Our inspection crews need a small drone for culverts, cellars and plant rooms full of rubble. Wheels get stuck there and hovering empties the pack too fast. I want a ducted quadrotor that gets about by hopping on a single leg and flies when it has to. Hops should reach 0.7 m, and it must survive a 1.5 m fall onto the foot. Per charge, I need 7 minutes of pure hover or 15 minutes of hopping. Mission planning allows 265 W from the pack in hover. It carries no payload.

It has to pass through a 300 mm round opening, foot first, stand no taller than 550 mm and weigh under 900 g ready to go. Expect dry air, 5 to 40 °C, with dust and grit on every floor. People work right beside it, so fingers must be kept off the blades to ISO 13857. The crew must see it from below in the dark and tell which way it faces. There must be a button on the body that stops the motors even if the software hangs, and a brush against a wall mustn't press it.

We'll build 2,000 a year and run and mend them ourselves. Our chargers are for four-cell, 14.8 V lithium packs with XT60 connectors, so use those. A pack change must need no tools. Anything that wears out in the leg has to be replaceable at a bench with hand tools and no soldering.

**Design reasoning**

**What a hop and a fall ask for**

I take 700 g as the design mass. My piece-by-piece estimate is nearer 780 g, so I check the tight cases at both.

A 0.7 m hop lands at √(2 × 9.81 × 0.7) = 3.7 m/s. With 67 mm of leg travel the leg must store 0.7 × 9.81 × 0.77 = 5.3 J. A 1.5 m fall with 110 mm of travel brings 0.7 × 9.81 × 1.61 = 11.1 J. I set the structure's load cases at 450 N up through the foot for that fall, and 230 N when the rising body snatches the leg off the floor.

**Four rotors inside a 300 mm circle**

Hover power falls as the discs grow. Four 76.2 mm propellers sweep 0.0182 m². Lifting 6.87 N takes 6.87^1.5 / √(2 × 1.2 × 0.0182) = 86 W in ideal air, so 265 W allows an overall efficiency of 32 %. At 780 g it must be 38 %. With 63.5 mm propellers the ideal power becomes 103 W, and the same 32 % gives about 320 W, over budget. With 101.6 mm propellers and the pack still between the ducts, each axis moves out by 12.7 mm and each tip by 25.4 mm. The body grows from 265 to about 316 mm and no longer fits.

So the axes stand 72 mm from the centre. The pack sits between the ducts, because the leg needs the space below. The ducts are 77.8 mm at the throat and leave the tips about 1.1 mm. Below them, liners widen at 5.5° a side to slow the air.

Each propeller sits directly on a 2004 outrunner of 2,550 rpm/V, which gives 3.75 mN·m per ampere. Hover asks an estimated 0.023 N·m at 23,000 rpm, against 0.028 rated and 0.043 peak. A gear would add mass and a wear part for torque that the motor already has.

**A leg without a motor**

A driven leg would have to put its energy in during push-off, about 0.03 s. The rotors have the whole 0.38 s of ascent to replace what a landing loses, and they are already aboard. So the leg is passive.

Steel springs at 700 MPa store about 0.2 J/g, so 12 J needs some 60 g of wire. Four natural rubber loops weigh 4.4 g. Each pulls 6.5 N as fitted and adds 0.47 N/mm, so together they go from 26 to 214 N over 100 mm and store (26 + 214)/2 × 0.1 = 12.0 J. They run from horns on the lower carrier up to a hook on top of the leg. Pushing the leg in stretches them.

Past 100 mm the hook meets a polyurethane bump stop, which gives 10 mm more. Loops and stop then hold 14.2 + 1.1 = 15.3 J. Softer rubber, at 4.8 N and 0.35 N/mm, would hold only 11.7 J with the stop and miss the 12.3 J that the fall brings at 780 g. The horns have no room for thicker loops, so the rubber is harder instead.

**Keeping the leg sliding under a side load**

The rollers are 60 mm apart and the lower set is 243 mm above the floor. A 20 N push on the foot loads the two sets with 101 and 81 N. Plain bushes at a friction of 0.15 would drag with up to 27 N. Over a 67 mm push-off that eats about 1.6 J of the 6.0 J stored, and the leg would stop some 0.7 mm short of fully out. Eight 3 x 7 x 3 ball bearings run on the leg's four flats instead, and also stop it turning. Ribs inside the stem steady both carriers.

The leg is drawn 7075 tube, 6 mm square with a 1.5 mm wall, about 22 g. A carbon tube would be about 10 g lighter but needs bonded inserts where this one is tapped M4. With 110 mm pushed in, 133 mm stands free below the rollers. Clamped there, it would buckle at π² × 71,000 × 95 / (4 × 133²) = 940 N. The two roller sets let it tilt a little, so I count on about 600 N, against 450 N.

Landing force goes from the loops through the lower carrier and two rails to a bulkhead, and from there into the frame. The bump stop bears on the same bulkhead. The painted shell stays out of that path. A felt wiper in the nose presses on the leg by 0.2 mm all round and keeps grit from the rollers.

**Pack, current and the stop button**

Seven minutes at 265 W is 31 Wh. A 2,500 mAh four-cell pack holds 37 Wh and weighs 240 g. In the 230 N snatch it pulls with 230 × 240/745 = 74 N, with 745 g as the estimated mass without the leg. A strap round pack and cradle takes that, 37 N a side, against the 100 N that its lap holds. The hatch is only a cover with two pinch latches.

The pack's lead plugs into an XT60 fixed to the frame. Hover draws 18 A. Each controller is held to 12 A, which keeps the pack current to 49 A, below the connector's 60 A.

The power button lies 0.5 mm below the deck and takes 5 N. Held for 0.3 s, it cuts the gate drivers' supply without asking a processor.

**Being seen, and wires that must not meet the leg**

Four light arcs at the duct mouths show from below, white at the front and red at the rear. Their colours give the heading, as the stem hides the 132 mm line on the front left face from the rear and the right. The line's wires lie in forks along the shell's front ridge, clear of the hook, and end at a plate that two spring pins under the frame touch. The shell therefore comes off with nothing to unplug. No wire crosses the slide. Motor wires run under a strut and through a notch in the liner.

**Processes at 2,000 a year**

That number carries moulds for the body pieces.
- Frame, bulkhead, carriers, guards and propellers are PA6-GF30, for stiffness.
- Both shells and the nose are ABS, so that their seams stay flush. The lower shell has a 1.3 mm wall and is fed at the four duct mouths, in its middle, to keep the flow short.
- The ABS deck and the nylon frame shrink differently by about 0.8 mm. A lip places the deck, and its screw holes are 3.1 mm for 2.2 mm screws.
- Leg and rails are sawn and tapped, the stud is turned and the hook is milled.

Motors, pack, bearings, loops and lights are bought.

**Assembly and repair**

The leg unit is built first, with its loops stretched on by hand. It is screwed under the frame after the motors. Boards, liners and grilles follow, with the two red-lit grilles at the rear. Then the shell and the nose slide up over the leg. Cradle, foot, propellers, deck, guards, pack and hatch come last.

For new loops, take off the foot, the nose and four shell screws, which a key reaches through tubes in the deck. The rubber ball snaps over a stud and pulls off with pliers.

The rollers, stop washers and bump stop wear too. Bonded rails would lock them in, so the rails are only screwed, and spacers below and above the upper carrier keep it in place. With the shell and loops off, two screws under the lower carrier free both carriers, which slide down off the rails with the leg. A punch drives out the roller pins. Washers and bump stop are peeled off and new ones glued on. The upper rail screws lie under the motor board and stay in: they get a stronger threadlocker, so that the lower ones give first.

**Check against the brief**

- *Hop of 0.7 m:* to be tested. The loops hold 6.0 J at 67 mm, against 5.3 J at 700 g and 5.9 J at 780 g. Whether the rotors replace each landing's loss depends on their thrust.
- *Fall of 1.5 m:* to be tested. Loops and stop hold 15.3 J, against 11.1 J at 700 g and 12.3 J at 780 g. The changes below add mass, and at the 900 g limit the fall brings 0.9 × 9.81 × 1.61 = 14.2 J. The test must show that the load then keeps to 450 N. The full 15.3 J comes only at 233 + 300 = 533 N, so if the load goes over, the stop must become longer and softer, or the structure must be designed for 533 N.
- *Hover for 7 minutes within 265 W:* missed until a test shows otherwise. The pack's energy is enough for 8.4 minutes, but a cautious estimate gives only 0.57 kg of lift, which would not hover. This is the main risk. A thrust stand comes before any tooling. The propellers must grow to 88.9 mm, with a body of 265 + 2 × 12.7 = 290 mm: at 780 g that asks 33 % instead of 38 %, but the gain is gone if the added mass brings it to 780 × (88.9/76.2)^(2/3) = 864 g. For the 900 g limit the motors must be rated for at least 0.023 × 900/700 × 88.9/76.2 = 0.035 N·m. At equal power the cautious estimate then rises only to 0.57 × (88.9/76.2)^(2/3) = 0.63 kg, still too little; if the stand bears it out, I must ask the buyer about a wider opening.
- *Hopping for 15 minutes:* allows a mean of 10 A. I estimate 7 A and 21 minutes; to be tested.
- *Opening of 300 mm, height of 550 mm:* met at 265 and 500 mm. The later 290 mm leaves 5 mm a side, to be checked once the larger body is drawn.
- *Under 900 g:* to be checked. It is 700 g by design and about 780 g by the estimate, and the larger body, propellers and motors and the closer grille must stay within the other 120 g.
- *Fingers:* met from above, with slots of at most 5.5 mm more than 10 mm from the blades. Missed from below: the grille leaves gaps of up to about 21 mm, and its outer end lies only some 18 mm from the blades. Closer bars would choke the outflow, so nobody may reach underneath while it is armed. The grille must still get slots of at most 6 mm, allowed from 10 mm off, with no bar across the range sensor's view; the thrust stand must show their cost in lift.
- *5 to 40 °C:* to be tested. The motor board is not cooled for lasting full current. Its heat in hover at 40 °C has to be worked out, and a heat spreader added if it runs too hot.
- *Dust:* the leg guide is wiped, to be tested. The motors are open for cooling and will take in grit. Their life in it must be tested before release; if it is too short, they need sealed bearings and coated stators.
- *Lights and heading:* met in layout, with white arcs at the front and red ones at the rear; visibility to be tested.
- *Stop button:* to be tested on the first boards. The cut bypasses the processors, and the sunk cap stays clear of a flat wall.
- *14.8 V pack with XT60, changed without tools:* met.
- *Leg repairs with hand tools, no soldering:* met for loops, wiper, ball, rollers, stop washers and bump stop. The leg guide has no adhesive on its rails, and its stiffness needs a test.

It also cannot stand up without power, so crews must hold it or lay it down. It needs a stand to start from and to land in, so that no hand is near turning rotors. How the stand holds the body upright with the duct mouths open, and how it catches the body on landing, has to be worked out.

The model that follows doesn't have the larger propellers, motors and body, the closer grille or the stand. All of them hold up its release, the grille first.

design.py (build123d, millimetres) builds the pieces and their assembly, and ends with product, the parts list, where each made piece names the folder of its shop programs. Its other words: bodies: what moves as one, the first standing still; joins: how the copies of a body hold; joints: a tree, each at 0 in the pose drawn; holds_by: the pair that keeps a setting, or hand, or load; stops: copies that meet at the end of a range; couples: gears, screws, belts and cables; springs: their two ends; cables: drawn only; order: each copy with the way it comes from, and how far; show: about six seconds of the product at work; in_place: wound, tied or threaded where it sits; yearly: how many are made in a year; spec: the ratings, loads, sizes and flows of such a product; drives: what moves each axis; balances: it walks, flies, swims or balances. Part 1 of 3:

FILE: design.py
"""A ducted quadrotor that hops on one passive, springy leg."""
import functools
import math

from build123d import *


# The pieces of the body are drawn with X along a duct's diagonal and z from the floor, then turned by TURN.
TURN = 45
DRAFT, DUCT_DRAFT, SHUT_OFF = 0.6, 1, 3  # SHUT_OFF: the lean of an edge along which a mould's halves shut on each other
ROOT_R = 0.7  # the fillet where a wall, rib or boss stands on a plate
LOW = (Align.CENTER, Align.CENTER, Align.MIN)
HIGH = (Align.CENTER, Align.CENTER, Align.MAX)
PILOT, CLEAR = 1.8, 2.5  # holes for the 2.2 thread-forming screws
INSERT_D, INSERT_L = 3.5, 4  # the M2.5 heat-set insert is drawn at the size of its hole; its knurl is larger, and melts into the wall

# ---- Skin: the control cage of one eighth, row by row from the top, each from a ridge (x = 0) to the diagonal
WALL = 1.3
RIM_Z, SEAM_Z = 480, 226
CAGE = [
    # outer wall of the lobes
    [(0, 94, RIM_Z), (5, 95, RIM_Z), (15, 98, RIM_Z), (32, 103.5, RIM_Z), (51, 109.5, RIM_Z), (65, 111.5, RIM_Z), (80, 105, RIM_Z), (94.5, 94.5, RIM_Z)],
    [(0, 89.5, 468), (5, 91, 468), (15, 94.5, 468), (32, 101.5, 468), (51, 109, 468), (65, 111.2, 468), (80, 104.7, 468), (94.2, 94.2, 468)],
    [(0, 83, 450), (4.5, 84, 450), (13, 87.5, 449), (31, 97.5, 451), (51, 107.5, 454), (65.5, 110.7, 455), (80, 104.2, 455), (93.8, 93.8, 456)],
    # the lip, which rolls under into the mouth
    [(0, 77, 438), (4, 77.5, 437), (11, 80, 435), (30, 93, 439), (50.5, 105.5, 443), (66, 109.8, 445), (80.5, 103.5, 446), (93.4, 93.4, 446)],
    [(0, 72.5, 429), (4, 72, 428), (11, 76, 426.5), (30, 91.5, 433), (51, 104.5, 437.5), (66.5, 109, 440.5), (80.5, 103, 441.5), (93.1, 93.1, 442)],
    # across the mouth, and down the narrow ridge beside it
    [(0, 67, 421), (4, 67, 421), (12, 71, 423.5), (33, 86, 433), (53, 97.5, 438), (66, 101, 441), (78, 95.5, 442), (87.5, 87.5, 442.5)],
    [(0, 62, 414), (4, 62, 414), (11, 63, 416), (25, 64, 424), (38, 66, 428), (47, 65, 430), (55, 63, 431), (60, 60, 431)],
    [(0, 56, 405), (4, 56, 405), (8.5, 55, 407), (10, 46, 401), (11, 38.5, 399.5), (14, 33, 399.5), (18.5, 28, 399.5), (23, 23, 399.5)],
    # the stem: a four-pointed star
    [(0, 51.5, 398.5), (3.8, 51, 398.5), (4.8, 48, 400), (4.8, 42, 399), (5.3, 36, 398.5), (8.5, 28.5, 398.5), (13.5, 23, 398.5), (18.3, 18.3, 398.5)],
    [(0, 47.5, 392), (3.6, 47, 392), (4.4, 44, 392), (4.6, 39, 392), (5.2, 34, 392), (8.3, 28, 392), (13.3, 22.9, 392), (18.1, 18.1, 392)],
    [(0, 42, 382), (3.2, 41.5, 382), (4, 38.5, 382), (4.5, 35, 382), (5.5, 31, 382), (8.6, 26.4, 382), (13, 22, 382), (17.5, 17.5, 382)],
    [(0, 35.5, 368), (2.8, 35, 368), (3.8, 33, 368), (4.7, 30.5, 368), (6.2, 27.5, 368), (9, 24.2, 368), (12.8, 20.4, 368), (16.6, 16.6, 368)],
    # which becomes a rounded square
    [(0, 28, 344), (2.3, 27.7, 344), (3.5, 26.5, 344), (4.8, 25.2, 344), (6.5, 23.6, 344), (9, 21.2, 344), (12, 18.2, 344), (15.1, 15.1, 344)],
    [(0, 22.3, 309), (2.2, 22, 309), (3.6, 21, 309), (5.2, 19.9, 309), (7, 18.5, 309), (9, 16.8, 309), (11, 14.8, 309), (12.9, 12.9, 309)],
    [(0, 17.9, 274), (2, 17.6, 274), (3.4, 16.9, 274), (4.8, 15.9, 274), (6.2, 14.9, 274), (7.7, 13.7, 274), (9.2, 12.2, 274), (10.7, 10.7, 274)],
    [(0, 14.6, 245), (1.7, 14.3, 245), (2.9, 13.8, 245), (4, 13.1, 245), (5.1, 12.3, 245), (6.2, 11.5, 245), (7.5, 10.2, 245), (8.85, 8.85, 245)],
    [(0, 12.3, SEAM_Z), (1.5, 12.1, SEAM_Z), (2.5, 11.7, SEAM_Z), (3.5, 11.2, SEAM_Z), (4.4, 10.7, SEAM_Z), (5.3, 10, SEAM_Z), (6.4, 8.9, SEAM_Z), (7.65, 7.65, SEAM_Z)],
]
STEM_FACE = CAGE[-1][-1][0] * math.sqrt(2)  # a flat of the stem at the seam, from the axis
STEM_LEAN = 5.1
LINE_Z, LINE_L, LINE_W = 305, 132, 2.2  # the light line on the front left face
FILAMENT_D = 1.5  # the lights' LED filaments shine all round, so the side that lies on a guide lights it
LINE_FLANGE, LINE_LIT = 1.6, (110, 12)  # the stem filament's length, and its middle above the line's: it ends short of the lower rollers
NOSE = [(194, 6.9, 6.9), (198, 7.4, 7.5), (203, 8.1, 8.4), (210, 9.1, 9.8), (218, 10, 11.1), (SEAM_Z, 10.7, 12.1)]  # z, flat, ridge
NOSE_BORE, RIM_ROUND = 11.6, 0.5  # the rims of the nose and of the foot's socket are rounded
SPIGOT_D, SPIGOT_BORE, SPIGOT_L = 16.4, 13.6, 7
KEY_W, KEY_R, KEY_ROOT, KEY_CORNER, KEY_AT = 4.4, 9.3, 5.2, 1, 45  # behind the rear ridge, a key clocks the nose and the wiper, and takes the nose's screw
NOSE_SCREW_R, NOSE_SCREW_Z, NOSE_SCREW = 11.2, 222.2, (2, 6, 4.48, -1.24, 1.3)  # ISO 10642 M2, just under the surface
NOSE_SCREW_AT, NOSE_CLEAR, NOSE_DRILL = Rot(0, 0, KEY_AT) * Pos(NOSE_SCREW_R, 0, NOSE_SCREW_Z) * Rot(0, 90, 0), 2.2, 1.6
WIPER_D, WIPER_T, WIPER_SQUEEZE = 16, 2, 0.2  # the felt presses on the leg all round, and is squeezed as much between its backings
BACKING_BORE, BACKING_T = 10, 1  # a lip in the spigot backs the felt above, and a washer below
WIPER_Z = SEAM_Z - SPIGOT_L - WIPER_T + WIPER_SQUEEZE
LEAD_D, LEAD_FORKS, LEAD_CLIP = 0.8, [(42, 387.3), (52, 404.2), (62, 418.7)], (9, 22, 377)  # the stem light's wires lie in forks up the front ridge (r, z), and in a clip on the face (aside, out, z)
CONTACT_R, CONTACT_Z, CONTACT_PLATE, CONTACT_BODY = 70, 448, (7, 6, 1.2), (5, 6, 3)  # they end at a plate, which two spring pins under the frame meet

# ---- Mouth of a duct: half its plan (x, y), and side profiles (x, z)
MOUTH = [(128, 0), (126, 12.5), (120.5, 25.5), (107, 35), (90, 40.3), (70, 43.3), (60, 43.3), (53, 42), (45.7, 36.9), (40.2, 31.9), (35.4, 26.6), (30.6, 21), (27.6, 13.4), (27, 0)]
LIP_LINE = [(15, 398), (22, 398), (28, 398), (32, 398), (37, 399.5), (42, 403.5), (47, 412), (53, 421), (60, 425.5), (75, 430.5), (100, 436.5), (125, 441.5), (140, 444.5)]
BAR_LINE = [(15, 406.5), (28, 415.5), (42, 426), (53, 437), (63, 440.5), (83, 445), (112, 450.5), (128, 452.8), (140, 454)]
RING_GAP, RING_T = 0.3, 1.6
BARS = [((26, 12.7), (128, 7.9)), ((38, 35.5), (128, 20))]  # in plan; each has its mirror image
BAR_W, BAR_H, BAR_FLARE = 3.2, 5.2, 0.4
LUGS, LUG_H, LUG_REACH = [((36.6, 25.7), 48, 10), ((72, 41.6), -4, 5)], 4, 2.2  # wedges on the ring's top edge: place, heading, length
GRILLE_BOSS, GRILLE_PAD = (118.5, 8.3), 3.2
ARC_END, ARC_H = 57, 6  # the arc light
ARC_LIFT = 3.5  # its filament runs along the guide's back, this far above the lip
HEEL, HEEL_W, HEEL_SLOPE = (26.5, 0, 399), 8, 40  # where the grille's inner end rests on the shell's lip

# ---- Frame and rotors
ROTOR_R, THROAT_R, PROP_R = 72, 38.9, 38.1
FRAME_Z, WEB_T, DUCT_TOP, DUCT_T = 454, 1.5, 471, 1
STRUTS, STRUT_W, STRUT_H = (0, 154, 206), 3, 4
KEEL_D, KEEL_END, KEEL_COLLAR = 3.6, THROAT_R - 0.4, (4.4, 33, 36)  # a strut's round underside; its collar: across, from, to
SEAT_D, SEAT_T, MOTOR_PCD = 22.4, 2, 12
CAP_D, CAP_H, CAP_T, CAP_CONE, CAP_DOME = 19, 6.2, 1, 4.2, 14
CATCH_W, CATCH_T, CATCH_R, CATCH_ROOT, BARB = 2.6, 0.7, 9.4, -2, 0.5  # the cap's two snap arms; bent back, they clear the motor's base by 0.35
LINER_T, LINER_FLARE = 1, 5.5
WIRE_D, WIRE_DROP, WIRE_NOTCH = 1.6, 2.6, (6, 3.8)  # the motor wires
MOTOR_Z, MOTOR_H, MOTOR_D, MOTOR_BASE = FRAME_Z + SEAT_T, 11, 25, 16
HUB_D, HUB_H, HUB_PCD, SHAFT_D, BLADES = 12, 5.5, 5, 1.5, 7
BLADE = [(4.5, 1.5, 46, 1.7, 0), (9, 2.4, 39, 1.5, 0), (15, 3.6, 31, 1.3, 0.3), (22, 4.4, 24, 1.2, 0.6), (29, 4.5, 19, 1.1, 0.5), (34.5, 4.2, 16, 1, 0.2), (PROP_R - 0.2, 3.5, 15, 1, 0)]  # radius, half width, pitch, thickness, sweep
BLADE_Z, CAMBER, TAIL = 2.7, 0.1, 0.5  # TAIL: the trailing edge, as thin as the mould fills
POST_R, POSTS = 47, (0, 100, -100)  # about a duct's axis
CORNER_R, SHELL_BOSS_R = 44, 78  # screws on the ridges' lines
SENSOR_R = 118.2  # under the frame's outer lug, whence the range sensor sees the floor past the grille's bars and the foot
BUTTON_R, RECEIVER_R = 65, 62  # over and under the web in the rear channel

# ---- Deck, guards and battery
DECK_Z, DECK_T, EDGE_R, LIP_H, BELL_R = 483.5, 1, 3.5, 2.5, 2
DECK_HOLE = 3.1  # the lip places the deck; these holes, under the guards' ears, take up the 0.8 by which deck and frame shrink apart
BELL_EDGE = THROAT_R + (DECK_Z - FRAME_Z) * math.tan(math.radians(DUCT_DRAFT)) + BELL_R
GUARD_R, GUARD_H, GUARD_BAR, GUARD_BAR_H = 43.4, 2, 1, 3
GUARD_FLAT, GUARD_CHORD = 40.4, 1.6  # the ring runs straight past the hatch
GUARD_BARS, GUARD_PITCH, GUARD_CROSS = 13, 6.5, 21  # slots of 5.5, over 10 from the blades: ISO 13857
FUNNEL_Z = DUCT_TOP + 0.3
WELL_D, WELL_Z = 5.2, 459  # tubes lead a key from the deck to the shell's screws, for a change of the spring loops
PACK_W, PACK_L, PACK_H, PACK_R, PACK_EDGE = 57, 59, 35.5, 4, 2  # 108 cm3 of it are cells: 37 Wh at 340 Wh/L
REBATE_W, REBATE_H, REBATE_FROM = 4, 11, -5  # along one side lies the protection board, and over it the pack's lead
BAY_W, BAY_R, PACK_PLAY = 60.8, 5.4, 0.3
CRADLE_Z, CRADLE_T, CRADLE_WALL, CRADLE_TOP, CRADLE_SCREW = 458.7, 1.3, 1.2, 472, (34, -24)
PAD_T, PAD_SQUEEZE, PAD_W, PAD_WINDOW, PAD_R = 1, 0.3, 55, 45, 3
GUSSET_PITCH, GUSSET_REACH = 5.8, 2.4  # astride each of the cradle's screws, and so far beyond it
PACK_Z = CRADLE_Z + CRADLE_T + PAD_T - PAD_SQUEEZE
STRAP_W, STRAP_T, STRAP_LAP = 20, 0.8, (50, 1.2)  # it runs round pack and cradle: a lift-off pulls each side with 37 N, and the lap holds 100 N
HATCH_W, HATCH_T, HATCH_TOP, HATCH_R, HATCH_EDGE, HATCH_NOTCH = 62.6, 1, 500, 3.4, 2.6, 7  # only a cover: it stands 0.8 clear of the strap
HATCH_CORNER = (HATCH_W / 2 - HATCH_R) * math.sqrt(2) + HATCH_R
LATCH_R, LATCH_W, LATCH_T, LATCH_BARB, LATCH_NOSE = 47.4, 9.4, 1.6, 0.8, 3.2  # the hatch's two latches: pinched, they let go
TONGUE_T, TONGUE_H = 1, 2.4  # behind each latch a tongue stands in the deck, so a twist of the hatch can't draw the barb in
LATCH_Z = DECK_Z - DECK_T - 0.1
PLUG, PLUG_PITCH, PLUG_EARS, PLUG_SCREWS = (15.5, 8.1, 15.6), 7.2, (27, 2.5), 20.5  # XT60 panel plug
PLUG_WALL, PLUG_KEY, PLUG_DEPTH, PLUG_PIN, PLUG_LEAD, PLUG_CUP = 0.9, 2.6, 7.7, 3.5, 0.6, 3.5
PLUG_R, PLUG_SEAT, PLUG_TOP, PLUG_GRIP = 60, 468.5, 479, 18  # it stands on the frame in the right channel, and the pack's socket stands out of the deck for two fingers
POWER_D, PACK_LEAD_Z = 3.4, (487.4, 491)  # 14 AWG silicone wire
BUTTON_D, BUTTON_TRAVEL, BUTTON_T, SWITCH_W, SWITCH_H = 9.2, 0.3, 1.4, 9, 6
BUTTON_TOP = DECK_Z - 0.5  # sunk, so that a brush or a fall doesn't press it
SKIRT_Z, LEDGE_Z, COLLAR_Z, CATCH_Z, LEDGE_GAP = 475, 474.2, 473.2, 472.7, 6.4  # the button is captive in its collar: its skirt over two ledges, its barbs under the rim
ARM_R, ARM_W, ARM_T, ARM_BARB, ARM_TIP = 4.2, 2.1, 1.05, 5.15, CATCH_Z - 1.8  # an arm tapers to ARM_W at its tip

# ---- Leg
LEG_W, LEG_R, LEG_Z, LEG_L = 6, 1, 22, 298
LEG_WALL = 1.5  # a drawn square tube
LEG_HOLE = (LEG_W + 0.4, LEG_W + 0.4, LEG_R + 0.2)  # in the stop washers
WIPER_HOLE = (LEG_W - 2 * WIPER_SQUEEZE, LEG_W - 2 * WIPER_SQUEEZE, LEG_R - WIPER_SQUEEZE)
LEG_TAP, LEG_PITCH, LEG_THREAD, LEG_DRILL, LEG_DRILLED = 4, 0.7, 12, 3.3, 15
LEG_END, LEG_LEAD = 5.4, 30  # a cone leads the lower end through rollers, washers and wiper
STROKE, HOP_STROKE = 100, 67  # to the bump stop; in a hop of 0.7 m
BALL_D, BALL_TOP = 15, 13.3
BALL_LIP, BALL_PLAY = 0.8, 0.3  # the lip keeps the ball on at lift-off; the play lets it spring in behind the stud's flange
SOCKET = [(8, 8.8, 8.8), (12, 8.5, 8.6), (18, 7.4, 7.6), (26, 5.6, 6.2), (34, 4.5, 5.3), (43, 3.9, 4.7)]  # z, flat, ridge; the top rim keeps a wall
SOCKET_FLOOR = 2.5
STUD_Z, STUD_FLANGE, STUD_FLANGE_T, STUD_SHANK, STUD_NOSE, STUD_BORE = 10, 12.4, 1.2, 8, 5.8, 4.2
STUD_SHOULDER, STUD_CHAMFER, STUD_FILLET, STUD_LEAD = LEG_Z - SOCKET_FLOOR, 0.2, 0.5, 0.4
FOOT_HEAD = (7.6, 2.2)  # ISO 7380 M4

# ---- Leg guide and spring
ROLLER_Z = (243, 303)
ROLLER_D, ROLLER_W, ROLLER_INNER, PIN_D, PIN_L = 7, 3, 3.8, 3, 8  # the inner ring is the wider, so the outer one clears the cheeks by 0.4
ROLLER_R = (LEG_W + ROLLER_D) / 2 + 0.03  # the leg is drawn to h9, and a jig places the pins within 0.02
ROLLER_DROP, CHEEK_H, CHEEK_R, PLATE_T = 4.5, 9, 9.4, 3
PIN_HOLE, PIN_SINK = PIN_D - 0.04, 3.6  # each pin presses into both cheeks, and into the inner ring between them, which keeps it from walking
PIN_PLACES = [Rot(0, 0, 45 + 90 * k) * Pos(ROLLER_R, 0, -ROLLER_DROP) * Rot(90, 0, 0) for k in range(4)]
CARRIER_Z = [z + ROLLER_DROP for z in ROLLER_Z]
UPPER_PLATE, STEADY_Y = [(7.5, 11.7), (3.2, 16)], 5  # an edge of the upper carrier's plate; where a rib of the shell meets it
RAIL_D, RAIL_WALL, RAIL_R, RAIL_SOCKET_D, RAIL_GRIP = 5, 1.3, 12, 7.5, 12
RAIL_TAP, RAIL_DRILL, RAIL_THREAD, RAIL_CLEAR = 3, 2.5, 8, 3.2  # an M3 screw at each end carries the snatch of lift-off
RAIL_SPACER = (7, 5.2, 16)
TOWER_W, TOWER_H = 10.4, CARRIER_Z[1] - CARRIER_Z[0] - RAIL_SPACER[2]  # the lower carrier reaches up to where the stem has room for horns and rails
EAR_Z = TOWER_H - RAIL_GRIP - PLATE_T
HORN_Z, HORN_W, HORN_ROOT, HORN_TIP, KEEPER_D, KEEPER_T = TOWER_H - 5.5, 3.2, 8.2, 15.7, 4.6, 1.1
WASHER_D, WASHER_T = 14.1, 3
HOOK_Z = CARRIER_Z[1] + PLATE_T + 2 * WASHER_T
HOOK_H, HOOK_HUB, HOOK_ARM, HOOK_SHOULDER, HOOK_KNOB, HOOK_EDGE, HOOK_FILLET = 14, 13, 5, 10.6, 19.9, 1.5, 4.5
HOOK_POCKET, HOOK_STEP, HOOK_RECESS = LEG_Z + LEG_L - HOOK_Z, (10.5, 8), (14, 6)  # the bump stop meets the floor of the recess, between the loops
HOOK_SQUARE, HOOK_HOLE, HOOK_SINK = (LEG_W + 0.1, LEG_R + 0.05), 4.3, 9.1
STRIKE_Z = HOOK_Z + HOOK_H - HOOK_RECESS[1]
CORD_D = 3.7
LOOPS = [(10.1, 13.4), (13.85, 17.15)]  # from the axis: on a horn, on the hook
LOOP_LOW, LOOP_HIGH = CARRIER_Z[0] + HORN_Z, HOOK_Z + HOOK_H - HORN_W / 2
BUMPER_Z, BUMPER_D, BUMPER_H, PEG_D, PEG_L = STRIKE_Z + STROKE, 13, 15, 4, 4
BULKHEAD_Z, BULKHEAD_T = BUMPER_Z + BUMPER_H + 1, 2
LOOP_WINDOW = (8.2, 11)  # takes the loops' crowns when the bump stop is pressed flat
BEAM_T, BEAM_H, BEAM_KNEE, BEAM_END = 1.5, 12, (23, 9), (CORNER_R + 1, 2.6)
POST_D = 4.8
RAIL_Z = CARRIER_Z[0] + EAR_Z + PLATE_T

# ---- Boards
BOARD_W, BOARD_R, BOARD_HOLES, BOARD_HOLE_D = 50, 4, 40, 2.4
ESC_Z, ESC_T, SPACER_D, SPACER_H, FC_T = BULKHEAD_Z + BULKHEAD_T + 2.5, 1.6, 5.5, 5, 1.2
# The flight board floats in four gel grommets, 9 g on 8 N/mm: 150 Hz, against the rotors' 380 to 520. The screws bear on sleeves.
GROMMET_D, GROMMET_NECK, GROMMET_LIP, SLEEVE_D, SLEEVE_BORE, SLEEVE_FLANGE = 6.4, 4.8, 1.2, 3.6, 2.3, 0.3
GROMMET_Z, GROMMET_H = ESC_Z + ESC_T + SPACER_H, FC_T + 2 * GROMMET_LIP
FC_Z = GROMMET_Z + GROMMET_LIP
POWER_PITCH, POWER_HOLE = 7.2, 2.6  # the battery wires' pads in the middle of the motor board
PHASE_X, PHASE_Y, PHASE_HOLE = 22.8, (-2.9, 4.9, 12.7), 1.3  # motor pads on the edge that faces each duct
SOCKET_X, LINK_X = 20.5, 24.1  # mouths of the JST SH sockets on the flight board and on the motor board; below: the edge, the place along it, the poles
# Receiver, range sensor and stem light each have a pole count of their own, so none fits a socket that would harm it.
SOCKETS = {"button": (0, 10, 2), "receiver": (1, -12, 4), "range": (1, 10, 5), "link": (2, -11, 8), "stem": (3, -12, 3),
           **{f"arc {k}": (k, -2, 2) for k in range(4)}}


# ======== Shapes that several pieces share
def blend(points, t):
    """The point at t on the uniform cubic B-spline with these control points."""
    k = min(int(t), len(points) - 4)
    t -= k
    weights = ((1 - t) ** 3, 3 * t**3 - 6 * t**2 + 4, -3 * t**3 + 3 * t**2 + 3 * t + 1, t**3)
    return tuple(sum(p[i] * w for p, w in zip(points[k:], weights)) / 6 for i in range(3))


def polar(r, angle, z=0.0):
    return Vector(r * math.cos(math.radians(angle)), r * math.sin(math.radians(angle)), z)


def spun(p, angle):
    return Vector(p).rotate(Axis.Z, angle)


def lean(height, angle=DRAFT):
    return height * math.tan(math.radians(angle))


def closed(points):
    return Wire([Edge.make_spline(points, periodic=True, parameters=list(range(len(points) + 1)))])


def four_times(quarter):
    return closed([spun(p, -TURN - 90 * k) for k in range(4) for p in quarter])


@functools.cache
def meridians():
    """The cage mirrored to a quarter, from ridge to ridge, as columns."""
    rows = []
    for row in CAGE:
        quarter = row + [(y, x, z) for x, y, z in row[-2::-1]]
        x, y, z = row[1]
        rows.append([(-x, y, z), *quarter, (y, -x, z)])
    beyond = lambda a, b: tuple(2 * p - q for p, q in zip(a, b))
    return [[beyond(c[0], c[1]), *c, beyond(c[-1], c[-2])] for c in zip(*rows)]


def skin_row(s, depth=0.0, level=None):
    """A quarter of the skin at row s, depth below its surface; with level, moved in flat and laid at that height."""
    row, above, below = ([blend(c, s + step) for c in meridians()] for step in (0, -0.01, 0.01))
    points = []
    for t in (j / 2 for j in range(28)):
        along = Vector(blend(row, t + 0.01)) - blend(row, t - 0.01)
        down = Vector(blend(below, t)) - blend(above, t) if level is None else Vector(0, 0, -1)
        p = Vector(blend(row, t)) - along.cross(down).normalized() * depth
        points.append(p if level is None else Vector(p.X, p.Y, level))
    return points


@functools.cache
def skin(depth=0.0):
    """The body's outer shape; with depth, the room that lies so far inside it, open at the top."""
    last, steps = len(CAGE) - 1, 3 * (len(CAGE) - 1)
    first = 0
    if depth:
        first, last = -0.1, last - depth / (CAGE[-2][0][2] - SEAM_Z)
    rows = [skin_row(first + (last - first) * k / steps, depth) for k in range(steps + 1)]
    rows[0] = [Vector(p.X, p.Y, RIM_Z + 1.5 * bool(depth)) for p in rows[0]]
    rows[-1] = [Vector(p.X, p.Y, SEAM_Z + depth) for p in rows[-1]]
    return Solid.make_loft([four_times(row) for row in rows[::-1]])


def rim(z, inset):
    """The lobes' outline at height z near the top, moved in by inset."""
    return four_times(skin_row(max(RIM_Z - z, 0) / (RIM_Z - CAGE[1][0][2]), inset, z))


def rounded_square(z, flat, ridge):
    """A section between a circle and a square, by the distances of its flats and of its corners from the axis."""
    power = 1 / (0.5 - math.log2(ridge / flat))
    reach = lambda p: flat / (abs(p.X) ** power + abs(p.Y) ** power) ** (1 / power)
    return closed([polar(reach(polar(1, a)), a, z) for a in range(0, 360, 9)])


@functools.cache
def side_line(table):
    return Edge.make_bspline([(x, 0, z) for x, z in table], knots=[0] * 3 + list(range(len(table) - 2)) + [len(table) - 3] * 3, degree=3)


def height(table, x):
    line, low, high = side_line(tuple(table)), 0.0, 1.0
    for _ in range(16):
        middle = (low + high) / 2
        low, high = (middle, high) if line.position_at(middle).X < x else (low, middle)
    return line.position_at(low).Z


def under(table, lift=0.0):
    """All that lies under a side profile, across the whole duct."""
    line = side_line(tuple(table)).moved(Pos(0, -70, lift))
    a, b = line.position_at(0), line.position_at(1)
    corners = [b, Vector(b.X, b.Y, 370), Vector(a.X, a.Y, 370), a]
    return Solid.extrude(Face(Wire([line, *(Edge.make_line(p, q) for p, q in zip(corners, corners[1:]))])), (0, 140, 0))


def mouth_plan():
    return Edge.make_spline([Vector(p) for p in MOUTH + [(x, -y) for x, y in MOUTH[-2:0:-1]]], periodic=True)


@functools.cache
def mouth(inset=0.0, draft=0.0):
    """The upright prism of a mouth; its sides lie inset inside it at the lip and open upward by draft."""
    plan = mouth_plan()
    marks = [(plan.position_at(k / 72), plan.tangent_at(k / 72).cross(Vector(0, 0, 1))) for k in range(72)]
    marks = [(p, out, height(LIP_LINE, p.X)) for p, out in marks]
    return Solid.make_loft([closed([p + out * (lean(z - lip, draft) - inset) + Vector(0, 0, z) for p, out, lip in marks]) for z in (392, 460)], ruled=True)


def taper(d, root, tip, draft=DRAFT):
    """A round boss or core pin between two heights: d across at its tip, wider at its root."""
    length = abs(tip - root)
    return Solid.make_cone(d / 2 + lean(length, draft), d / 2, length, Plane((0, 0, root), z_dir=(0, 0, tip - root)))


def rod(d, z0, z1):
    return Solid.make_cylinder(d / 2, z1 - z0, Plane.XY.offset(z0))


def pilot(mouth_z, depth):
    """The cored hole for a thread-forming screw; a depth under 0 goes down."""
    return taper(PILOT - lean(abs(depth)), mouth_z, mouth_z + depth)


def rail_seat(mouth_z, depth):
    """A rail's socket, with play for the rail to slide in and a lead-in."""
    return taper(RAIL_D + 0.15, mouth_z, mouth_z + depth).fuse(taper(RAIL_D + 0.3, mouth_z, mouth_z + math.copysign(0.35, depth), 45))


def rib(x0, x1, thick, root, tip, draft=DRAFT):
    """A rib along X between two heights: thick at its tip, wider at its root."""
    grow = lean(abs(tip - root), draft)
    ends = [Wire.make_polygon([(x0 - g, -thick / 2 - g, z), (x1 + g, -thick / 2 - g, z), (x1 + g, thick / 2 + g, z), (x0 - g, thick / 2 + g, z)]) for z, g in ((root, grow), (tip, 0))]
    return Solid.make_loft(ends, ruled=True)


def rooted(feature, z, r=ROOT_R):
    """A rib or boss that stands or hangs at height z, with a fillet round its root."""
    up = feature.center().Z > z
    with BuildPart() as part:
        with Locations((0, 0, z)):
            Box(400, 400, 1, align=HIGH if up else LOW)
        add(feature)
        plate = part.faces().filter_by(Plane.XY).filter_by_position(Axis.Z, z - 0.01, z + 0.01)[0]
        fillet([edge for wire in plate.inner_wires() for edge in wire.edges()], r)
        split(bisect_by=Plane.XY.offset(z), keep=Keep.TOP if up else Keep.BOTTOM)
    return part.part


def ridges(r):
    return PolarLocations(r, 4, start_angle=45)


def guard_posts():
    return Locations(*[Rot(0, 0, 90 * k) * Pos(ROTOR_R, 0) * Rot(0, 0, a) * Pos(POST_R, 0) for k in range(4) for a in POSTS])


def plug_posts():
    return Locations(*[polar(PLUG_R + side * PLUG_SCREWS / 2, -45) for side in (1, -1)])


def cradle_ears():
    return Locations(*[Rot(0, 0, 90 * k) * Pos(*CRADLE_SCREW) for k in range(4)])


def leg_cone(play=0.0):
    """All that lies inside the lead-in of the leg's lower end."""
    return taper(LEG_END + play, LEG_L, 0, LEG_LEAD)


def key_outline(play=0.0):
    """The plan of the nose's key."""
    with BuildSketch() as outline:
        with PolarLocations(KEY_ROOT, 1, start_angle=KEY_AT):
            RectangleRounded(KEY_R - KEY_ROOT + play, KEY_W + 2 * play, KEY_CORNER + play, align=(Align.MIN, Align.CENTER))
    return outline.sketch


def seat(length, width, root, rim):
    """A low rim that places a small part of that plan; it opens outward as a lead-in."""
    outside = rib(-length / 2 - 1.3, length / 2 + 1.3, width + 2.6, root, rim)
    return outside.cut(rib(-length / 2 - 0.1, length / 2 + 0.1, width + 0.2, rim, root, 10))


def plug_outline(inset=0.0):
    """The XT60's section, with the two slanted corners that key it."""
    with BuildSketch() as outline:
        Rectangle(PLUG[0] - 2 * inset, PLUG[1] - 2 * inset)
        chamfer(outline.vertices().group_by(Axis.X)[0], PLUG_KEY - inset * (2 - math.sqrt(2)))
    return outline.sketch


def steady(reach, root, top):
    """A rib inside the stem whose edge steadies a carrier at the height top, with a lead-in above."""
    slope = lean(top - root, 1.1)
    return Solid.make_loft([Wire.make_polygon([(x, -w, z), (reach + 6, -w, z), (reach + 6, w, z), (x, w, z)]) for x, w, z in (
        (reach + 0.2 - slope, 0.47 + slope / 2, root), (reach + 0.2, 0.47, top), (reach + 4, 0.43, top + 4))], ruled=True)


def lead_holders():
    """Ribs in the shell that hold the stem light's wires against the wall, from the filament to the contact plate."""
    aside, out, z = LEAD_CLIP
    clip = rib(out - 2, out + 3, 0.7, z - 45, z + 3.5).cut(rib(out - LEAD_D, out + 5, 3, z + 3.5, z - LEAD_D))
    forks = [rib(r - 0.45, r + 0.45, 7 if k == 0 else 4.6, z - 8, z + 3).cut(rib(r - 2, r + 2, 2 * LEAD_D, z + 3, z - 5, 1)) for k, (r, z) in enumerate(LEAD_FORKS)]
    length, _, thick = CONTACT_PLATE
    cheek = rib(CONTACT_R - length / 2 - 1.1, SHELL_BOSS_R - 2, 0.6, 418, CONTACT_Z + thick)
    cheek = cheek.cut(rib(CONTACT_R - length / 2 - 0.1, CONTACT_R + length / 2 + 0.1, 3, CONTACT_Z + thick, CONTACT_Z, 5))
    return [Rot(0, 0, 180) * Pos(0, aside) * clip, *(Rot(0, 0, 225) * holder for holder in (*forks, Pos(0, 1.7) * cheek, Pos(0, -1.7) * cheek))]


def line_slot(reach):
    """The slot of the light line, from just inside the stem's wall outward."""
    with BuildPart() as slot:
        with BuildSketch(Plane.YZ.offset(-reach)):
            with Locations((0, LINE_Z)):
                SlotOverall(LINE_L, LINE_W, rotation=90)
        extrude(amount=reach)
        split(bisect_by=line_plane().offset(-0.4), keep=Keep.TOP)
    return slot.part


def line_plane():
    """The inside of the stem's wall at the middle of the light line; z points outward."""
    out = Vector(-math.cos(math.radians(STEM_LEAN)), 0, -math.sin(math.radians(STEM_LEAN)))
    return Plane(Vector(-STEM_FACE - lean(LINE_Z - SEAM_Z, STEM_LEAN), 0, LINE_Z) - out * WALL, x_dir=(out.Z, 0, -out.X), z_dir=out)


# ======== Shells
def make_lower_shell(drilled=True):
    slot, holders, key, end = line_slot(30), lead_holders(), key_outline(), SEAM_Z - SPIGOT_L
    lower, upper = steady(CHEEK_R, SEAM_Z, CARRIER_Z[0] + PLATE_T), steady(sum(UPPER_PLATE[0]) / math.sqrt(2), CARRIER_Z[0] + 20, CARRIER_Z[1] + PLATE_T)
    with BuildPart() as room:
        add(skin(WALL))
        with ridges(SHELL_BOSS_R):  # bosses for the frame
            add(taper(6.2, 430, FRAME_Z), mode=Mode.SUBTRACT)
        with PolarLocations(0, 4):  # ribs steady both carriers, so a side load on the foot goes into the stem and not into the rails
            with Locations((0, 3.2), (0, -3.2)):
                add(lower, mode=Mode.SUBTRACT)
        with Locations(*[Rot(0, 0, 90 * k) * Pos(0, STEADY_Y * (-1) ** k) for k in range(4)]):
            add(upper, mode=Mode.SUBTRACT)
        add(holders, mode=Mode.SUBTRACT)
    with BuildPart() as spigot:
        add(taper(SPIGOT_D - 0.2, SEAM_Z + WALL, end))
        with BuildSketch(Plane.XY.offset(end)):
            add(key)
        extrude(amount=SPIGOT_L + WALL, taper=-DRAFT)
        with BuildSketch(Plane.XZ):
            Polygon((0, end), (BACKING_BORE / 2, end), (BACKING_BORE / 2, end + BACKING_T), (SPIGOT_BORE / 2, end + 2 * BACKING_T),
                    (SPIGOT_BORE / 2 + 0.1, SEAM_Z + WALL), (0, SEAM_Z + WALL), align=None)
        revolve(axis=Axis.Z, mode=Mode.SUBTRACT)
        add(rib(KEY_ROOT, SPIGOT_BORE / 2 + 0.5, KEY_W - 0.4, end + BACKING_T / 2, SEAM_Z + WALL), rotation=(0, 0, KEY_AT))
        if drilled:
            with Locations(NOSE_SCREW_AT):
                add(rod(NOSE_SCREW[0], -NOSE_SCREW_R, 0), mode=Mode.SUBTRACT)
    with BuildPart() as shell:
        add(skin())
        add(room.part, mode=Mode.SUBTRACT)
        add(rod(SPIGOT_D - 1, SEAM_Z, SEAM_Z + WALL), mode=Mode.SUBTRACT)
        with PolarLocations(0, 4):
            add(mouth(), mode=Mode.SUBTRACT)
        with ridges(SHELL_BOSS_R):  # seats of the inserts, cored on below them
            add(taper(INSERT_D - 0.08, FRAME_Z, FRAME_Z - INSERT_L), mode=Mode.SUBTRACT)
            add(taper(2.8, FRAME_Z, FRAME_Z - 9), mode=Mode.SUBTRACT)
        add(spigot.part)
        add(slot, mode=Mode.SUBTRACT)
    return shell.part


def make_nose(drilled=True):
    (tip, tip_r, _), ledge, keyway, head = NOSE[0], WIPER_Z - BACKING_T, key_outline(0.1), NOSE_SCREW[2] / 2
    with BuildPart() as nose:
        loft([Face(rounded_square(*row)) for row in NOSE])
        with BuildSketch(Plane.XZ):
            with BuildLine():
                RadiusArc((tip_r - RIM_ROUND, tip), (tip_r + 0.15, tip + RIM_ROUND), -1.4 * RIM_ROUND)
                Polyline((tip_r + 0.15, tip + RIM_ROUND), (tip_r + 1, tip + RIM_ROUND), (tip_r + 1, tip), (tip_r - RIM_ROUND, tip))
            make_face()
        revolve(axis=Axis.Z, mode=Mode.SUBTRACT)
        with BuildSketch(Plane.XZ):
            Polygon((0, tip), (NOSE_BORE / 2, tip), (NOSE_BORE / 2 + 0.3, 199), (7.1, 210), (7.2, ledge),
                    (SPIGOT_D / 2 - 0.05, ledge), (SPIGOT_D / 2 + 0.1, SEAM_Z - 0.4), (SPIGOT_D / 2 + 0.5, SEAM_Z), (0, SEAM_Z), align=None)
        revolve(axis=Axis.Z, mode=Mode.SUBTRACT)
        with BuildSketch(Plane.XY.offset(WIPER_Z)):
            add(keyway)
        extrude(amount=SEAM_Z - WIPER_Z, taper=-DRAFT, mode=Mode.SUBTRACT)
        if drilled:
            with Locations(NOSE_SCREW_AT):
                add(rod(NOSE_CLEAR, -NOSE_SCREW_R, 0), mode=Mode.SUBTRACT)
                add(taper(NOSE_CLEAR, 1, NOSE_CLEAR / 2 - head, 45), mode=Mode.SUBTRACT)
    return nose.part


def make_wiper():
    tab = key_outline()
    with BuildPart() as wiper:
        with BuildSketch():
            Circle(WIPER_D / 2)
            add(tab)
            RectangleRounded(*WIPER_HOLE, mode=Mode.SUBTRACT)
        extrude(amount=WIPER_T)
    return wiper.part


def make_top_shell():
    ceiling, bore, bell = DECK_Z - DECK_T, THROAT_R + lean(DUCT_TOP - FRAME_Z, DUCT_DRAFT), BELL_EDGE
    funnel = rooted(taper(2 * (bore + DECK_T), ceiling, FUNNEL_Z, DUCT_DRAFT), ceiling, BELL_R - DECK_T)
    with BuildPart() as intake:
        with BuildSketch(Plane.XZ):
            with BuildLine():
                Polyline((bell, DECK_Z), (0, DECK_Z), (0, DUCT_TOP), (bore, DUCT_TOP), (bell - BELL_R, DECK_Z - BELL_R))
                RadiusArc((bell - BELL_R, DECK_Z - BELL_R), (bell, DECK_Z), BELL_R)
            make_face()
        revolve(axis=Axis.Z)
    with BuildPart() as collar:  # the button's guide, with a lead-in; the ledges stop it, and its arms pass between them
        add(taper(BUTTON_D + 0.2, DECK_Z, COLLAR_Z))
        with GridLocations(0, LEDGE_GAP + BUTTON_D, 1, 2):
            with Locations((0, 0, LEDGE_Z)):
                Box(BUTTON_D, BUTTON_D, LEDGE_Z - COLLAR_Z, align=HIGH, mode=Mode.SUBTRACT)
        add(taper(BUTTON_D + 0.3, DECK_Z, DECK_Z - 0.5, 45))
    inner = lambda z, inset: Face(four_times(skin_row(0.2, WALL + inset, z)))
    cove = [inner(ceiling - DECK_T + p.Y, 1.5 + DECK_T - p.X) for p in (polar(DECK_T, a) for a in range(0, 91, 15))]  # the rim runs into the deck with a radius of one wall
    with BuildPart() as shell:
        loft([Face(rim(RIM_Z + polar(EDGE_R, a).Y, EDGE_R - polar(EDGE_R, a).X)) for a in (0, 15, 30, 45, 60, 75, 90)])
        loft([Face(rim(RIM_Z - LIP_H, WALL + 0.3)), Face(rim(RIM_Z, WALL + 0.2))], ruled=True)  # locating lip
        loft([inner(RIM_Z - LIP_H - 1, 1.3), cove[0]], ruled=True, mode=Mode.SUBTRACT)
        loft(cove, mode=Mode.SUBTRACT)
        with PolarLocations(ROTOR_R, 4):
            add(funnel)
            add(intake.part, mode=Mode.SUBTRACT)
        with BuildSketch(Plane.XY.offset(DECK_Z)):
            RectangleRounded(BAY_W, BAY_W, BAY_R)
            with guard_posts():
                Circle(DECK_HOLE / 2)
            with PolarLocations(LATCH_R + 0.1, 2, start_angle=45):
                Rectangle(LATCH_R - HATCH_CORNER + TONGUE_T + 0.2, LATCH_W + 0.4, align=(Align.MAX, Align.CENTER))
            with PolarLocations(PLUG_R, 1, start_angle=-45):
                RectangleRounded(PLUG[0] + 1.4, PLUG[1] + 1.4, 1)
        extrude(amount=-DECK_T, mode=Mode.SUBTRACT)
        with ridges(SHELL_BOSS_R):
            add(rooted(taper(WELL_D + 2.2, ceiling, WELL_Z), ceiling))
            add(taper(WELL_D, DECK_Z, WELL_Z), mode=Mode.SUBTRACT)
        with PolarLocations(BUTTON_R, 1, start_angle=45):
            add(rooted(taper(BUTTON_D + 2.2, ceiling, COLLAR_Z), ceiling))
            add(collar.part, mode=Mode.SUBTRACT)
    return shell.part


def hatch_box(inset=0.0):
    """The lid's box, or the room inset inside it; its corners lie on X and Y."""
    with BuildPart() as box:
        with BuildSketch(Plane.XY.offset(DECK_Z)):
            RectangleRounded(HATCH_W - 2 * inset, HATCH_W - 2 * inset, HATCH_R - inset, rotation=45)
        extrude(amount=HATCH_TOP - inset - DECK_Z, taper=1)
        fillet(box.edges().group_by(Axis.Z)[-1], HATCH_EDGE - inset)
    return box.part


def hatch_notch():
    """The way of the pack's lead through one corner of the hatch."""
    return rib(HATCH_CORNER - 8, HATCH_CORNER + 2, HATCH_NOTCH, DECK_Z, PACK_LEAD_Z[1] + POWER_D / 2 + 0.7, 3)


def latch_sides():
    """All between the sides of a latch, which is widest at the deck."""
    return [rib(0, 2 * LATCH_R, LATCH_W - 2 * lean(abs(z - DECK_Z), draft), DECK_Z, z, draft) for z, draft in ((HATCH_TOP, SHUT_OFF), (LATCH_Z - LATCH_NOSE, DRAFT))]


def make_hatch():
    outside, room = hatch_box(), hatch_box(HATCH_T)
    corner, back, bridge, tip = HATCH_CORNER, LATCH_R - LATCH_T, HATCH_TOP - 1.6, LATCH_Z - LATCH_NOSE
    tongue = [(corner - TONGUE_T, DECK_Z), (corner - TONGUE_T, LATCH_Z - 0.2), (corner - 0.5, DECK_Z - TONGUE_H), (corner + 0.05, DECK_Z - TONGUE_H)]
    with BuildPart() as latch:  # an arm hangs from a bridge, and its barb catches under the deck
        with BuildSketch(Plane.XZ) as side:
            Polygon((corner - 6, DECK_Z), *tongue, (corner + 0.25, bridge), (back - 0.5, bridge), (back, LATCH_Z), (back + 0.1, tip), (back + 0.9, tip),
                    (LATCH_R + LATCH_BARB, LATCH_Z - 0.5), (LATCH_R + LATCH_BARB, LATCH_Z), (LATCH_R, LATCH_Z), (LATCH_R - 0.3, HATCH_TOP), (corner - 6, HATCH_TOP), align=None)
            fillet(side.vertices().group_by(Axis.Y)[-1].sort_by(Axis.X)[-1], 2.4)
        extrude(amount=LATCH_W, both=True)
        add(Solid.fuse(*latch_sides()), mode=Mode.INTERSECT)
    with BuildPart() as hatch:
        add(outside)
        with PolarLocations(0, 2, start_angle=90):
            add(latch.part)
        add(room, mode=Mode.SUBTRACT)
        add(hatch_notch(), mode=Mode.SUBTRACT)
        with BuildSketch(Plane.XY.offset(HATCH_TOP)):  # vents
            with Locations(*[Rot(0, 0, 45) * Pos(0, side * y) for side in (1, -1) for y in (12, 16, 20)]):
                SlotOverall(30, 1.6)
        extrude(amount=-HATCH_T, mode=Mode.SUBTRACT)
    return hatch.part


def make_battery_pad():
    with BuildPart() as pad:
        with BuildSketch():
            RectangleRounded(PAD_W, PAD_W, PAD_R)
            RectangleRounded(PAD_WINDOW, PAD_WINDOW, PAD_R, mode=Mode.SUBTRACT)
        extrude(amount=PAD_T)
    return pad.part


def button_head():
    """The button's outside, widest under its cap. Two flats lie over the arms; on the other two the gate's scar stays 0.6 from the collar."""
    ceiling = BUTTON_TOP - BUTTON_T
    with BuildPart() as flats:
        with BuildSketch(Plane.XY.offset(ceiling)):
            Rectangle(2 * ARM_R, 2 * ARM_R)
        extrude(amount=ceiling - SKIRT_Z, both=True, taper=DRAFT)
    with BuildPart() as head:
        for z in (SKIRT_Z, BUTTON_TOP):
            add(taper(BUTTON_D - 2 * lean(abs(z - ceiling)), ceiling, z))
        fillet(head.edges().group_by(Axis.Z)[-1], 0.6)
        add(flats.part, mode=Mode.INTERSECT)
    return head.part


def make_button():
    head, foot, ceiling = button_head(), FRAME_Z + WEB_T + SWITCH_H, BUTTON_TOP - BUTTON_T
    face, back, tip = ARM_R + lean(ceiling - CATCH_Z), ARM_R - ARM_T, ARM_TIP
    with BuildPart() as arms:  # pushed in from above, the button snaps under its collar
        with BuildSketch(Plane.XZ):
            Polygon((back, ceiling), (back + 0.12, tip), (face - 0.1, tip), (ARM_BARB, CATCH_Z - 0.3), (ARM_BARB, CATCH_Z), (face, CATCH_Z), (ARM_R, ceiling), align=None)
            mirror(about=Plane.YZ)
        extrude(amount=ARM_W, both=True)
        add(rib(-BUTTON_D, BUTTON_D, ARM_W, ceiling, tip, SHUT_OFF), mode=Mode.INTERSECT)
        add(rod(2 * ARM_BARB - 0.1, tip, ceiling), mode=Mode.INTERSECT)
    with BuildPart() as button:
        add(head)
        add(taper(BUTTON_D - 2.8, SKIRT_Z, ceiling), mode=Mode.SUBTRACT)
        with PolarLocations(0, 2):  # the skirt is open round each arm
            add(rib(2.3, BUTTON_D, 2 * BUTTON_D, SKIRT_Z, ceiling), mode=Mode.SUBTRACT)
        add(arms.part)
        add(rib(-1.6, 1.6, 1, ceiling, foot))  # a cross-ribbed stem reaches down to the switch
        add(rib(-2.3, 2.3, 1, ceiling, foot), rotation=(0, 0, 90))
        add(rib(-3.7, 3.7, 1 + 2 * lean(SKIRT_Z - foot), ceiling, SKIRT_Z), rotation=(0, 0, 90))
    return button.part


def make_guard():
    with BuildPart() as guard:
        bar, reach = rib(-GUARD_R, GUARD_R, GUARD_BAR, 0, GUARD_BAR_H, 1), GUARD_R - 0.4
        with GridLocations(0, GUARD_PITCH, 1, GUARD_BARS):
            add(bar)
        with GridLocations(GUARD_CROSS, 0, 3, 1):
            add(bar, rotation=(0, 0, 90))
        add(rod(2 * reach, 0, GUARD_H).fuse(taper(2 * (reach - GUARD_BAR_H), GUARD_H, GUARD_H + GUARD_BAR_H, 45)), mode=Mode.INTERSECT)
        with BuildSketch():
            Circle(GUARD_R)
            for a in POSTS:
                with Locations(Rot(0, 0, a) * Pos(POST_R - 2, 0)):
                    SlotCenterToCenter(4, 6)
                with Locations(polar(POST_R, a)):
                    Circle(CLEAR / 2, mode=Mode.SUBTRACT)
            Circle(BELL_EDGE, mode=Mode.SUBTRACT)
            with Locations((-GUARD_FLAT, 0)):
                Rectangle(GUARD_CHORD, 2 * math.sqrt(reach**2 - GUARD_FLAT**2), align=(Align.MIN, Align.CENTER))
        extrude(amount=GUARD_H)
        split(bisect_by=Plane.YZ.offset(-GUARD_FLAT), keep=Keep.TOP)
    return guard.part

# ======== Frame and ducts
def make_frame():
    web_top, outer = FRAME_Z + WEB_T, THROAT_R + lean(DUCT_TOP - FRAME_Z, DUCT_DRAFT) + DUCT_T
    keel_z, (collar, start, end) = FRAME_Z + WEB_T / 2, KEEL_COLLAR
    with BuildPart() as strut:
        add(rib(SEAT_D / 2 - 1.5, THROAT_R + 0.6, STRUT_W - 0.6, FRAME_Z, FRAME_Z + STRUT_H, 4))
        with Locations(Pos(0, 0, keel_z) * Rot(0, 90, 0)):
            add(rod(KEEL_D, SEAT_D / 2 - 1, KEEL_END))
            add(rod(collar, start, end))
    with BuildPart() as support:  # a motor's seat on its three struts
        with Locations(*[Rot(0, 0, a) for a in STRUTS]):
            add(strut.part)
        add(rod(SEAT_D, FRAME_Z - 1.2, MOTOR_Z))
        add(rod(CAP_D + 0.1, FRAME_Z - 1.2, FRAME_Z), mode=Mode.SUBTRACT)
        add(rod(5, FRAME_Z, MOTOR_Z), mode=Mode.SUBTRACT)
        with PolarLocations(MOTOR_PCD / 2, 4, start_angle=45):
            add(rod(2.2, FRAME_Z, MOTOR_Z), mode=Mode.SUBTRACT)
        with PolarLocations(CAP_D / 2 + 0.05, 2, start_angle=90):  # windows for the cap's arms
            with Locations((0, 0, FRAME_Z)):
                Box(CATCH_T + BARB + 0.2, CATCH_W + 0.6, SEAT_T, align=(Align.MAX, Align.CENTER, Align.MIN), mode=Mode.SUBTRACT)
    with BuildPart() as skirt:  # centres the liner
        with BuildSketch(Plane.XY.offset(FRAME_Z - 2)):
            Circle(outer + 1.2)
            Circle(THROAT_R + LINER_T + 0.3, mode=Mode.SUBTRACT)
            with Locations(Rot(0, 0, STRUTS[1]) * Pos(outer, 0)):
                Rectangle(6, WIRE_NOTCH[0] + 1, mode=Mode.SUBTRACT)
        extrude(amount=2)
    with BuildPart() as frame:
        with BuildSketch(Plane.XY.offset(FRAME_Z)):
            Rectangle(70, 70)
            with PolarLocations(0, 2, start_angle=45, angular_range=180):
                RectangleRounded(2 * 82, 33, 4)
            with PolarLocations(ROTOR_R, 4):
                Circle(outer + 1.6)
            with PolarLocations(ROTOR_R + POST_R - 4, 4):
                RectangleRounded(15, 2 * GRILLE_BOSS[1] + 7, 3.5)
            RectangleRounded(58.4, 58.4, 6, mode=Mode.SUBTRACT)
            with PolarLocations(PLUG_R, 2, start_angle=-45):  # the battery wires pass one of these windows
                RectangleRounded(PLUG[0] - 0.7, 13, 3, mode=Mode.SUBTRACT)
            with ridges(SHELL_BOSS_R):
                Circle(1.45, mode=Mode.SUBTRACT)
        extrude(amount=WEB_T)
        with PolarLocations(GRILLE_BOSS[0], 4):
            with GridLocations(0, 2 * GRILLE_BOSS[1], 1, 2):
                add(rod(5, web_top, FRAME_Z + GRILLE_PAD))
                add(rod(CLEAR, FRAME_Z, FRAME_Z + GRILLE_PAD), mode=Mode.SUBTRACT)
        with Locations(*[Rot(0, 0, 45 + 90 * k) * Pos(ROTOR_R / math.sqrt(2), 0) * Rot(0, 0, 90) for k in range(4)]):
            add(rooted(rib(-11.3, 11.3, 1.1, web_top, DUCT_TOP - 3), web_top))  # ties from duct to duct
        with Locations(Rot(0, 0, -45) * Pos(PLUG_R + PLUG_SCREWS / 2, 0) * Rot(0, 0, 90)):  # the battery plug's posts stand on two ties
            add(rooted(rib(-15.6, 15.6, 1, web_top, FRAME_Z + 7), web_top))
        with plug_posts():
            add(taper(4.4, FRAME_Z, PLUG_SEAT))
            add(pilot(PLUG_SEAT, -8), mode=Mode.SUBTRACT)
            add(taper(2.3, FRAME_Z, PLUG_SEAT - 9), mode=Mode.SUBTRACT)
        with PolarLocations(BUTTON_R, 1, start_angle=45):  # the switch's seat is open toward its lead
            add(seat(SWITCH_W, SWITCH_W, web_top, web_top + 1.5).cut(rib(-SWITCH_W, 0, 4, web_top + 1.5, web_top)))
        with PolarLocations(CONTACT_R, 1, start_angle=225):
            add(seat(*CONTACT_BODY[:2], FRAME_Z, FRAME_Z - 1.2))
        with guard_posts():
            add(rooted(taper(4.6, web_top, DECK_Z - DECK_T), web_top))
            add(rib(outer - POST_R - 0.4, -1.6, 1, FRAME_Z, DUCT_TOP - 2))
            add(pilot(DECK_Z - DECK_T, -7), mode=Mode.SUBTRACT)
            add(taper(2.3, FRAME_Z, DECK_Z - 9.5), mode=Mode.SUBTRACT)
        with PolarLocations(ROTOR_R, 4):
            add(rooted(taper(2 * outer, web_top, DUCT_TOP, DUCT_DRAFT), web_top))
            add(taper(2 * THROAT_R, DUCT_TOP, FRAME_Z, DUCT_DRAFT), mode=Mode.SUBTRACT)
            add(support.part)
            add(skirt.part)
        with ridges(CORNER_R):  # rings lead in and centre the bulkhead's posts
            add(rod(POST_D + 2.8, FRAME_Z - 1.5, FRAME_Z))
            add(taper(POST_D + 0.15, FRAME_Z - 1.5, FRAME_Z, 12), mode=Mode.SUBTRACT)
            add(rod(CLEAR, FRAME_Z, web_top), mode=Mode.SUBTRACT)
        with cradle_ears():  # bosses for the cradle
            add(rod(4.8, FRAME_Z - 1.5, web_top))
            add(taper(5, web_top, CRADLE_Z))
            add(pilot(CRADLE_Z, FRAME_Z - 1.5 - CRADLE_Z), mode=Mode.SUBTRACT)
    return frame.part


def liner_cone(depth):
    """The diffuser under a duct ring, depth outside its air side."""
    return taper(2 * (THROAT_R + depth), 405, FRAME_Z, LINER_FLARE).moved(Pos(ROTOR_R, 0))


def make_liner():
    with BuildPart() as liner:
        add(liner_cone(LINER_T))
        add(liner_cone(0), mode=Mode.SUBTRACT)
        add(under(BAR_LINE), mode=Mode.SUBTRACT)
        with Locations(Pos(ROTOR_R, 0) * Rot(0, 0, STRUTS[1])):  # the motor wires' way
            add(rib(THROAT_R - 3, THROAT_R + 4, WIRE_NOTCH[0], FRAME_Z, FRAME_Z - WIRE_NOTCH[1], 3), mode=Mode.SUBTRACT)
    return liner.part


def grille_bar(start, end, side):
    """A bar with a round underside that follows the side profile, still too high and too long."""
    sections = []
    for k in range(27):
        x, y = (a + (b - a) * k / 26 for a, b in zip(start, end))
        top, y, w = height(BAR_LINE, x), side * y, BAR_W / 2 * (1 - 0.15 * k / 26) + BAR_FLARE * max(3 - k, 0) / 2
        belly = [(x, y + (w - 0.3), top - BAR_H + w), (x, y, top - BAR_H), (x, y - (w - 0.3), top - BAR_H + w)]
        corners = [belly[2], (x, y - w, top + 1.5), (x, y + w, top + 1.5), belly[0]]
        ways = [Vector(0, -0.06, -1), Vector(0, -0.06, 1)]
        sections.append(Wire([Edge.make_spline([Vector(p) for p in belly], ways), *(Edge.make_line(p, q) for p, q in zip(corners, corners[1:]))]))
    return Solid.make_loft(sections)


def grille_lug(at, heading, length):
    """A wedge that grows out of the ring toward its top edge, still too high."""
    top = height(BAR_LINE, at[0])
    with BuildPart() as lug:
        for z, size in ((top - LUG_H, 0.2), (top + 1.5 * LUG_H, 2.2)):
            with BuildSketch(Plane.XY.offset(z)):
                with Locations(at):
                    Ellipse(size * length / 2, size * LUG_REACH, rotation=heading)
        loft()
    return lug.part


def mouth_ring(draft=DRAFT):
    return mouth(RING_GAP + 0.15, draft).cut(mouth(RING_GAP + RING_T - 0.15, -draft))


def make_grille():
    lugs = [grille_lug(*row) for row in LUGS]
    with BuildPart() as ring:
        add(mouth_ring())
        add(under(LIP_LINE), mode=Mode.SUBTRACT)
        with BuildPart(mode=Mode.SUBTRACT):  # the arc light's place
            add(under(LIP_LINE, ARC_H))
            split(bisect_by=Plane.YZ.offset(ARC_END), keep=Keep.BOTTOM)
    with BuildPart() as grille:
        for start, end in BARS:
            for side in (1, -1):
                add(grille_bar(start, end, side))
        add([*lugs, *(lug.mirror(Plane.XZ) for lug in lugs)])
        add(mouth(RING_GAP + RING_T / 2), mode=Mode.INTERSECT)
        add(ring.part)
        add(under(BAR_LINE), mode=Mode.INTERSECT)
        with Locations((GRILLE_BOSS[0], GRILLE_BOSS[1]), (GRILLE_BOSS[0], -GRILLE_BOSS[1])):
            add(rod(4.6, FRAME_Z - 3, FRAME_Z))
            add(taper(4.4, FRAME_Z - 3, FRAME_Z - 7.8, 1))
            add(pilot(FRAME_Z, -6.9), mode=Mode.SUBTRACT)
    return grille.part


def make_arc_light():
    with BuildPart() as heel:
        add(rib(HEEL[0] - 0.7, HEEL[0] + 1.4, HEEL_W, LIP_LINE[0][1] + ARC_LIFT, HEEL[2] - 0.4, 1))
        split(bisect_by=Plane(HEEL, z_dir=Vector(0, 0, 1).rotate(Axis.Y, -HEEL_SLOPE)), keep=Keep.TOP)
    with BuildPart() as light:
        add(mouth_ring(2 * DRAFT))
        add(heel.part)
        add(under(LIP_LINE), mode=Mode.SUBTRACT)
        add(under(LIP_LINE, ARC_H), mode=Mode.INTERSECT)
        split(bisect_by=Plane.YZ.offset(ARC_END - 0.1), keep=Keep.BOTTOM)
    return light.part


def make_stem_light():
    length, middle = LINE_LIT
    with BuildPart() as light:
        with BuildSketch():
            with Locations((middle, 0)):
                RectangleRounded(length + 2.4, 4.2, 1)
        extrude(amount=-LINE_FLANGE)
        with BuildSketch():
            SlotOverall(LINE_L - 0.6, LINE_W - 0.3)
        extrude(amount=WALL)
        with Locations((middle, 0, -LINE_FLANGE)):  # the filament's groove
            Cylinder(FILAMENT_D / 2 + 0.05, length + 0.4, rotation=(0, 90, 0), mode=Mode.SUBTRACT)
    return light.part


def cap_solid(inset=0.0):
    """The cap's band, cone, step and dome; or the room inset inside them."""
    r, dome = CAP_D / 2 - inset, CAP_DOME / 2 - 0.4 * inset
    with BuildPart() as solid:
        with BuildSketch(Plane.XZ):
            with BuildLine():
                Polyline((0, inset - CAP_H), (0, 0), (r, 0), (r, CATCH_ROOT), (r - 0.1, CATCH_ROOT - 0.3), (dome + 0.5, inset - CAP_CONE), (dome, inset - CAP_CONE))
                TangentArc((0, inset - CAP_H), (dome, inset - CAP_CONE), tangent=(1, 0))
            make_face()
        revolve(axis=Axis.Z)
    return solid.part


def make_motor_cap():
    outside, room = cap_solid(), cap_solid(CAP_T)
    with BuildPart() as cap:
        add(outside)
        add(room, mode=Mode.SUBTRACT)
        with Locations((0, 0, CATCH_ROOT)):  # slits free the arms
            Box(CATCH_W + 2, CAP_D + 1, -CATCH_ROOT, align=LOW, mode=Mode.SUBTRACT)
        back, catch = CATCH_R - CATCH_T, SEAT_T + 0.15
        with BuildSketch(Plane.YZ):
            Polygon((back, CATCH_ROOT), (CATCH_R, CATCH_ROOT), (CATCH_R, catch), (CATCH_R + BARB, catch), (CATCH_R + BARB, catch + 0.3),
                    (CATCH_R, catch + 1.3), (back + 0.2, catch + 1.3), (back, catch), align=None)
            mirror(about=Plane.YZ)
        extrude(amount=CATCH_W / 2, both=True)
    return cap.part


def chord(row, s):
    """A point of a blade's mean line; s runs from -1 at the trailing edge to 1 at the leading edge."""
    r, half, pitch, _, sweep = row
    return Vector(r, sweep + s * half, BLADE_Z + lean(s * half, pitch) + CAMBER * half * (0.5 - s * s))


def aerofoil(row):
    """A blade's section: round at the nose, thickest at a third of the chord, and thin at the tail."""
    points = []
    for angle in range(0, 361, 20):
        p = polar(1, angle)
        half = p.Y * (1 - 0.55 * p.X) * (row[3] - TAIL / 2) / 2.25 + TAIL / 2 * polar(1, angle / 2).X
        points.append(chord(row, -p.X) + Vector(0, 0, half))
    return Wire([Edge.make_spline(points, parameters=list(range(len(points)))), Edge.make_line(points[-1], points[0])])


def make_propeller_ccw():  # balanced after moulding
    sections = [aerofoil(row) for row in BLADE]
    with BuildPart() as propeller:
        add(taper(HUB_D - 0.1, 0, HUB_H))
        with PolarLocations(0, BLADES):
            add(Solid.make_loft(sections))
        add(rod(SHAFT_D, 0, HUB_H), mode=Mode.SUBTRACT)  # T-mount: 1.5 shaft, two M2 screws 5 apart
        with PolarLocations(HUB_PCD / 2, 2):
            add(rod(2.1, 0, HUB_H), mode=Mode.SUBTRACT)
    return propeller.part


def make_propeller_cw():
    with BuildPart() as propeller:
        add(make_propeller_ccw().mirror(Plane.XZ))
    return propeller.part


def cradle_side(z):
    """From the axis to the outside of a wall that the strap lies on, at that height."""
    return PACK_W / 2 + PACK_PLAY + CRADLE_WALL + lean(CRADLE_TOP - z)
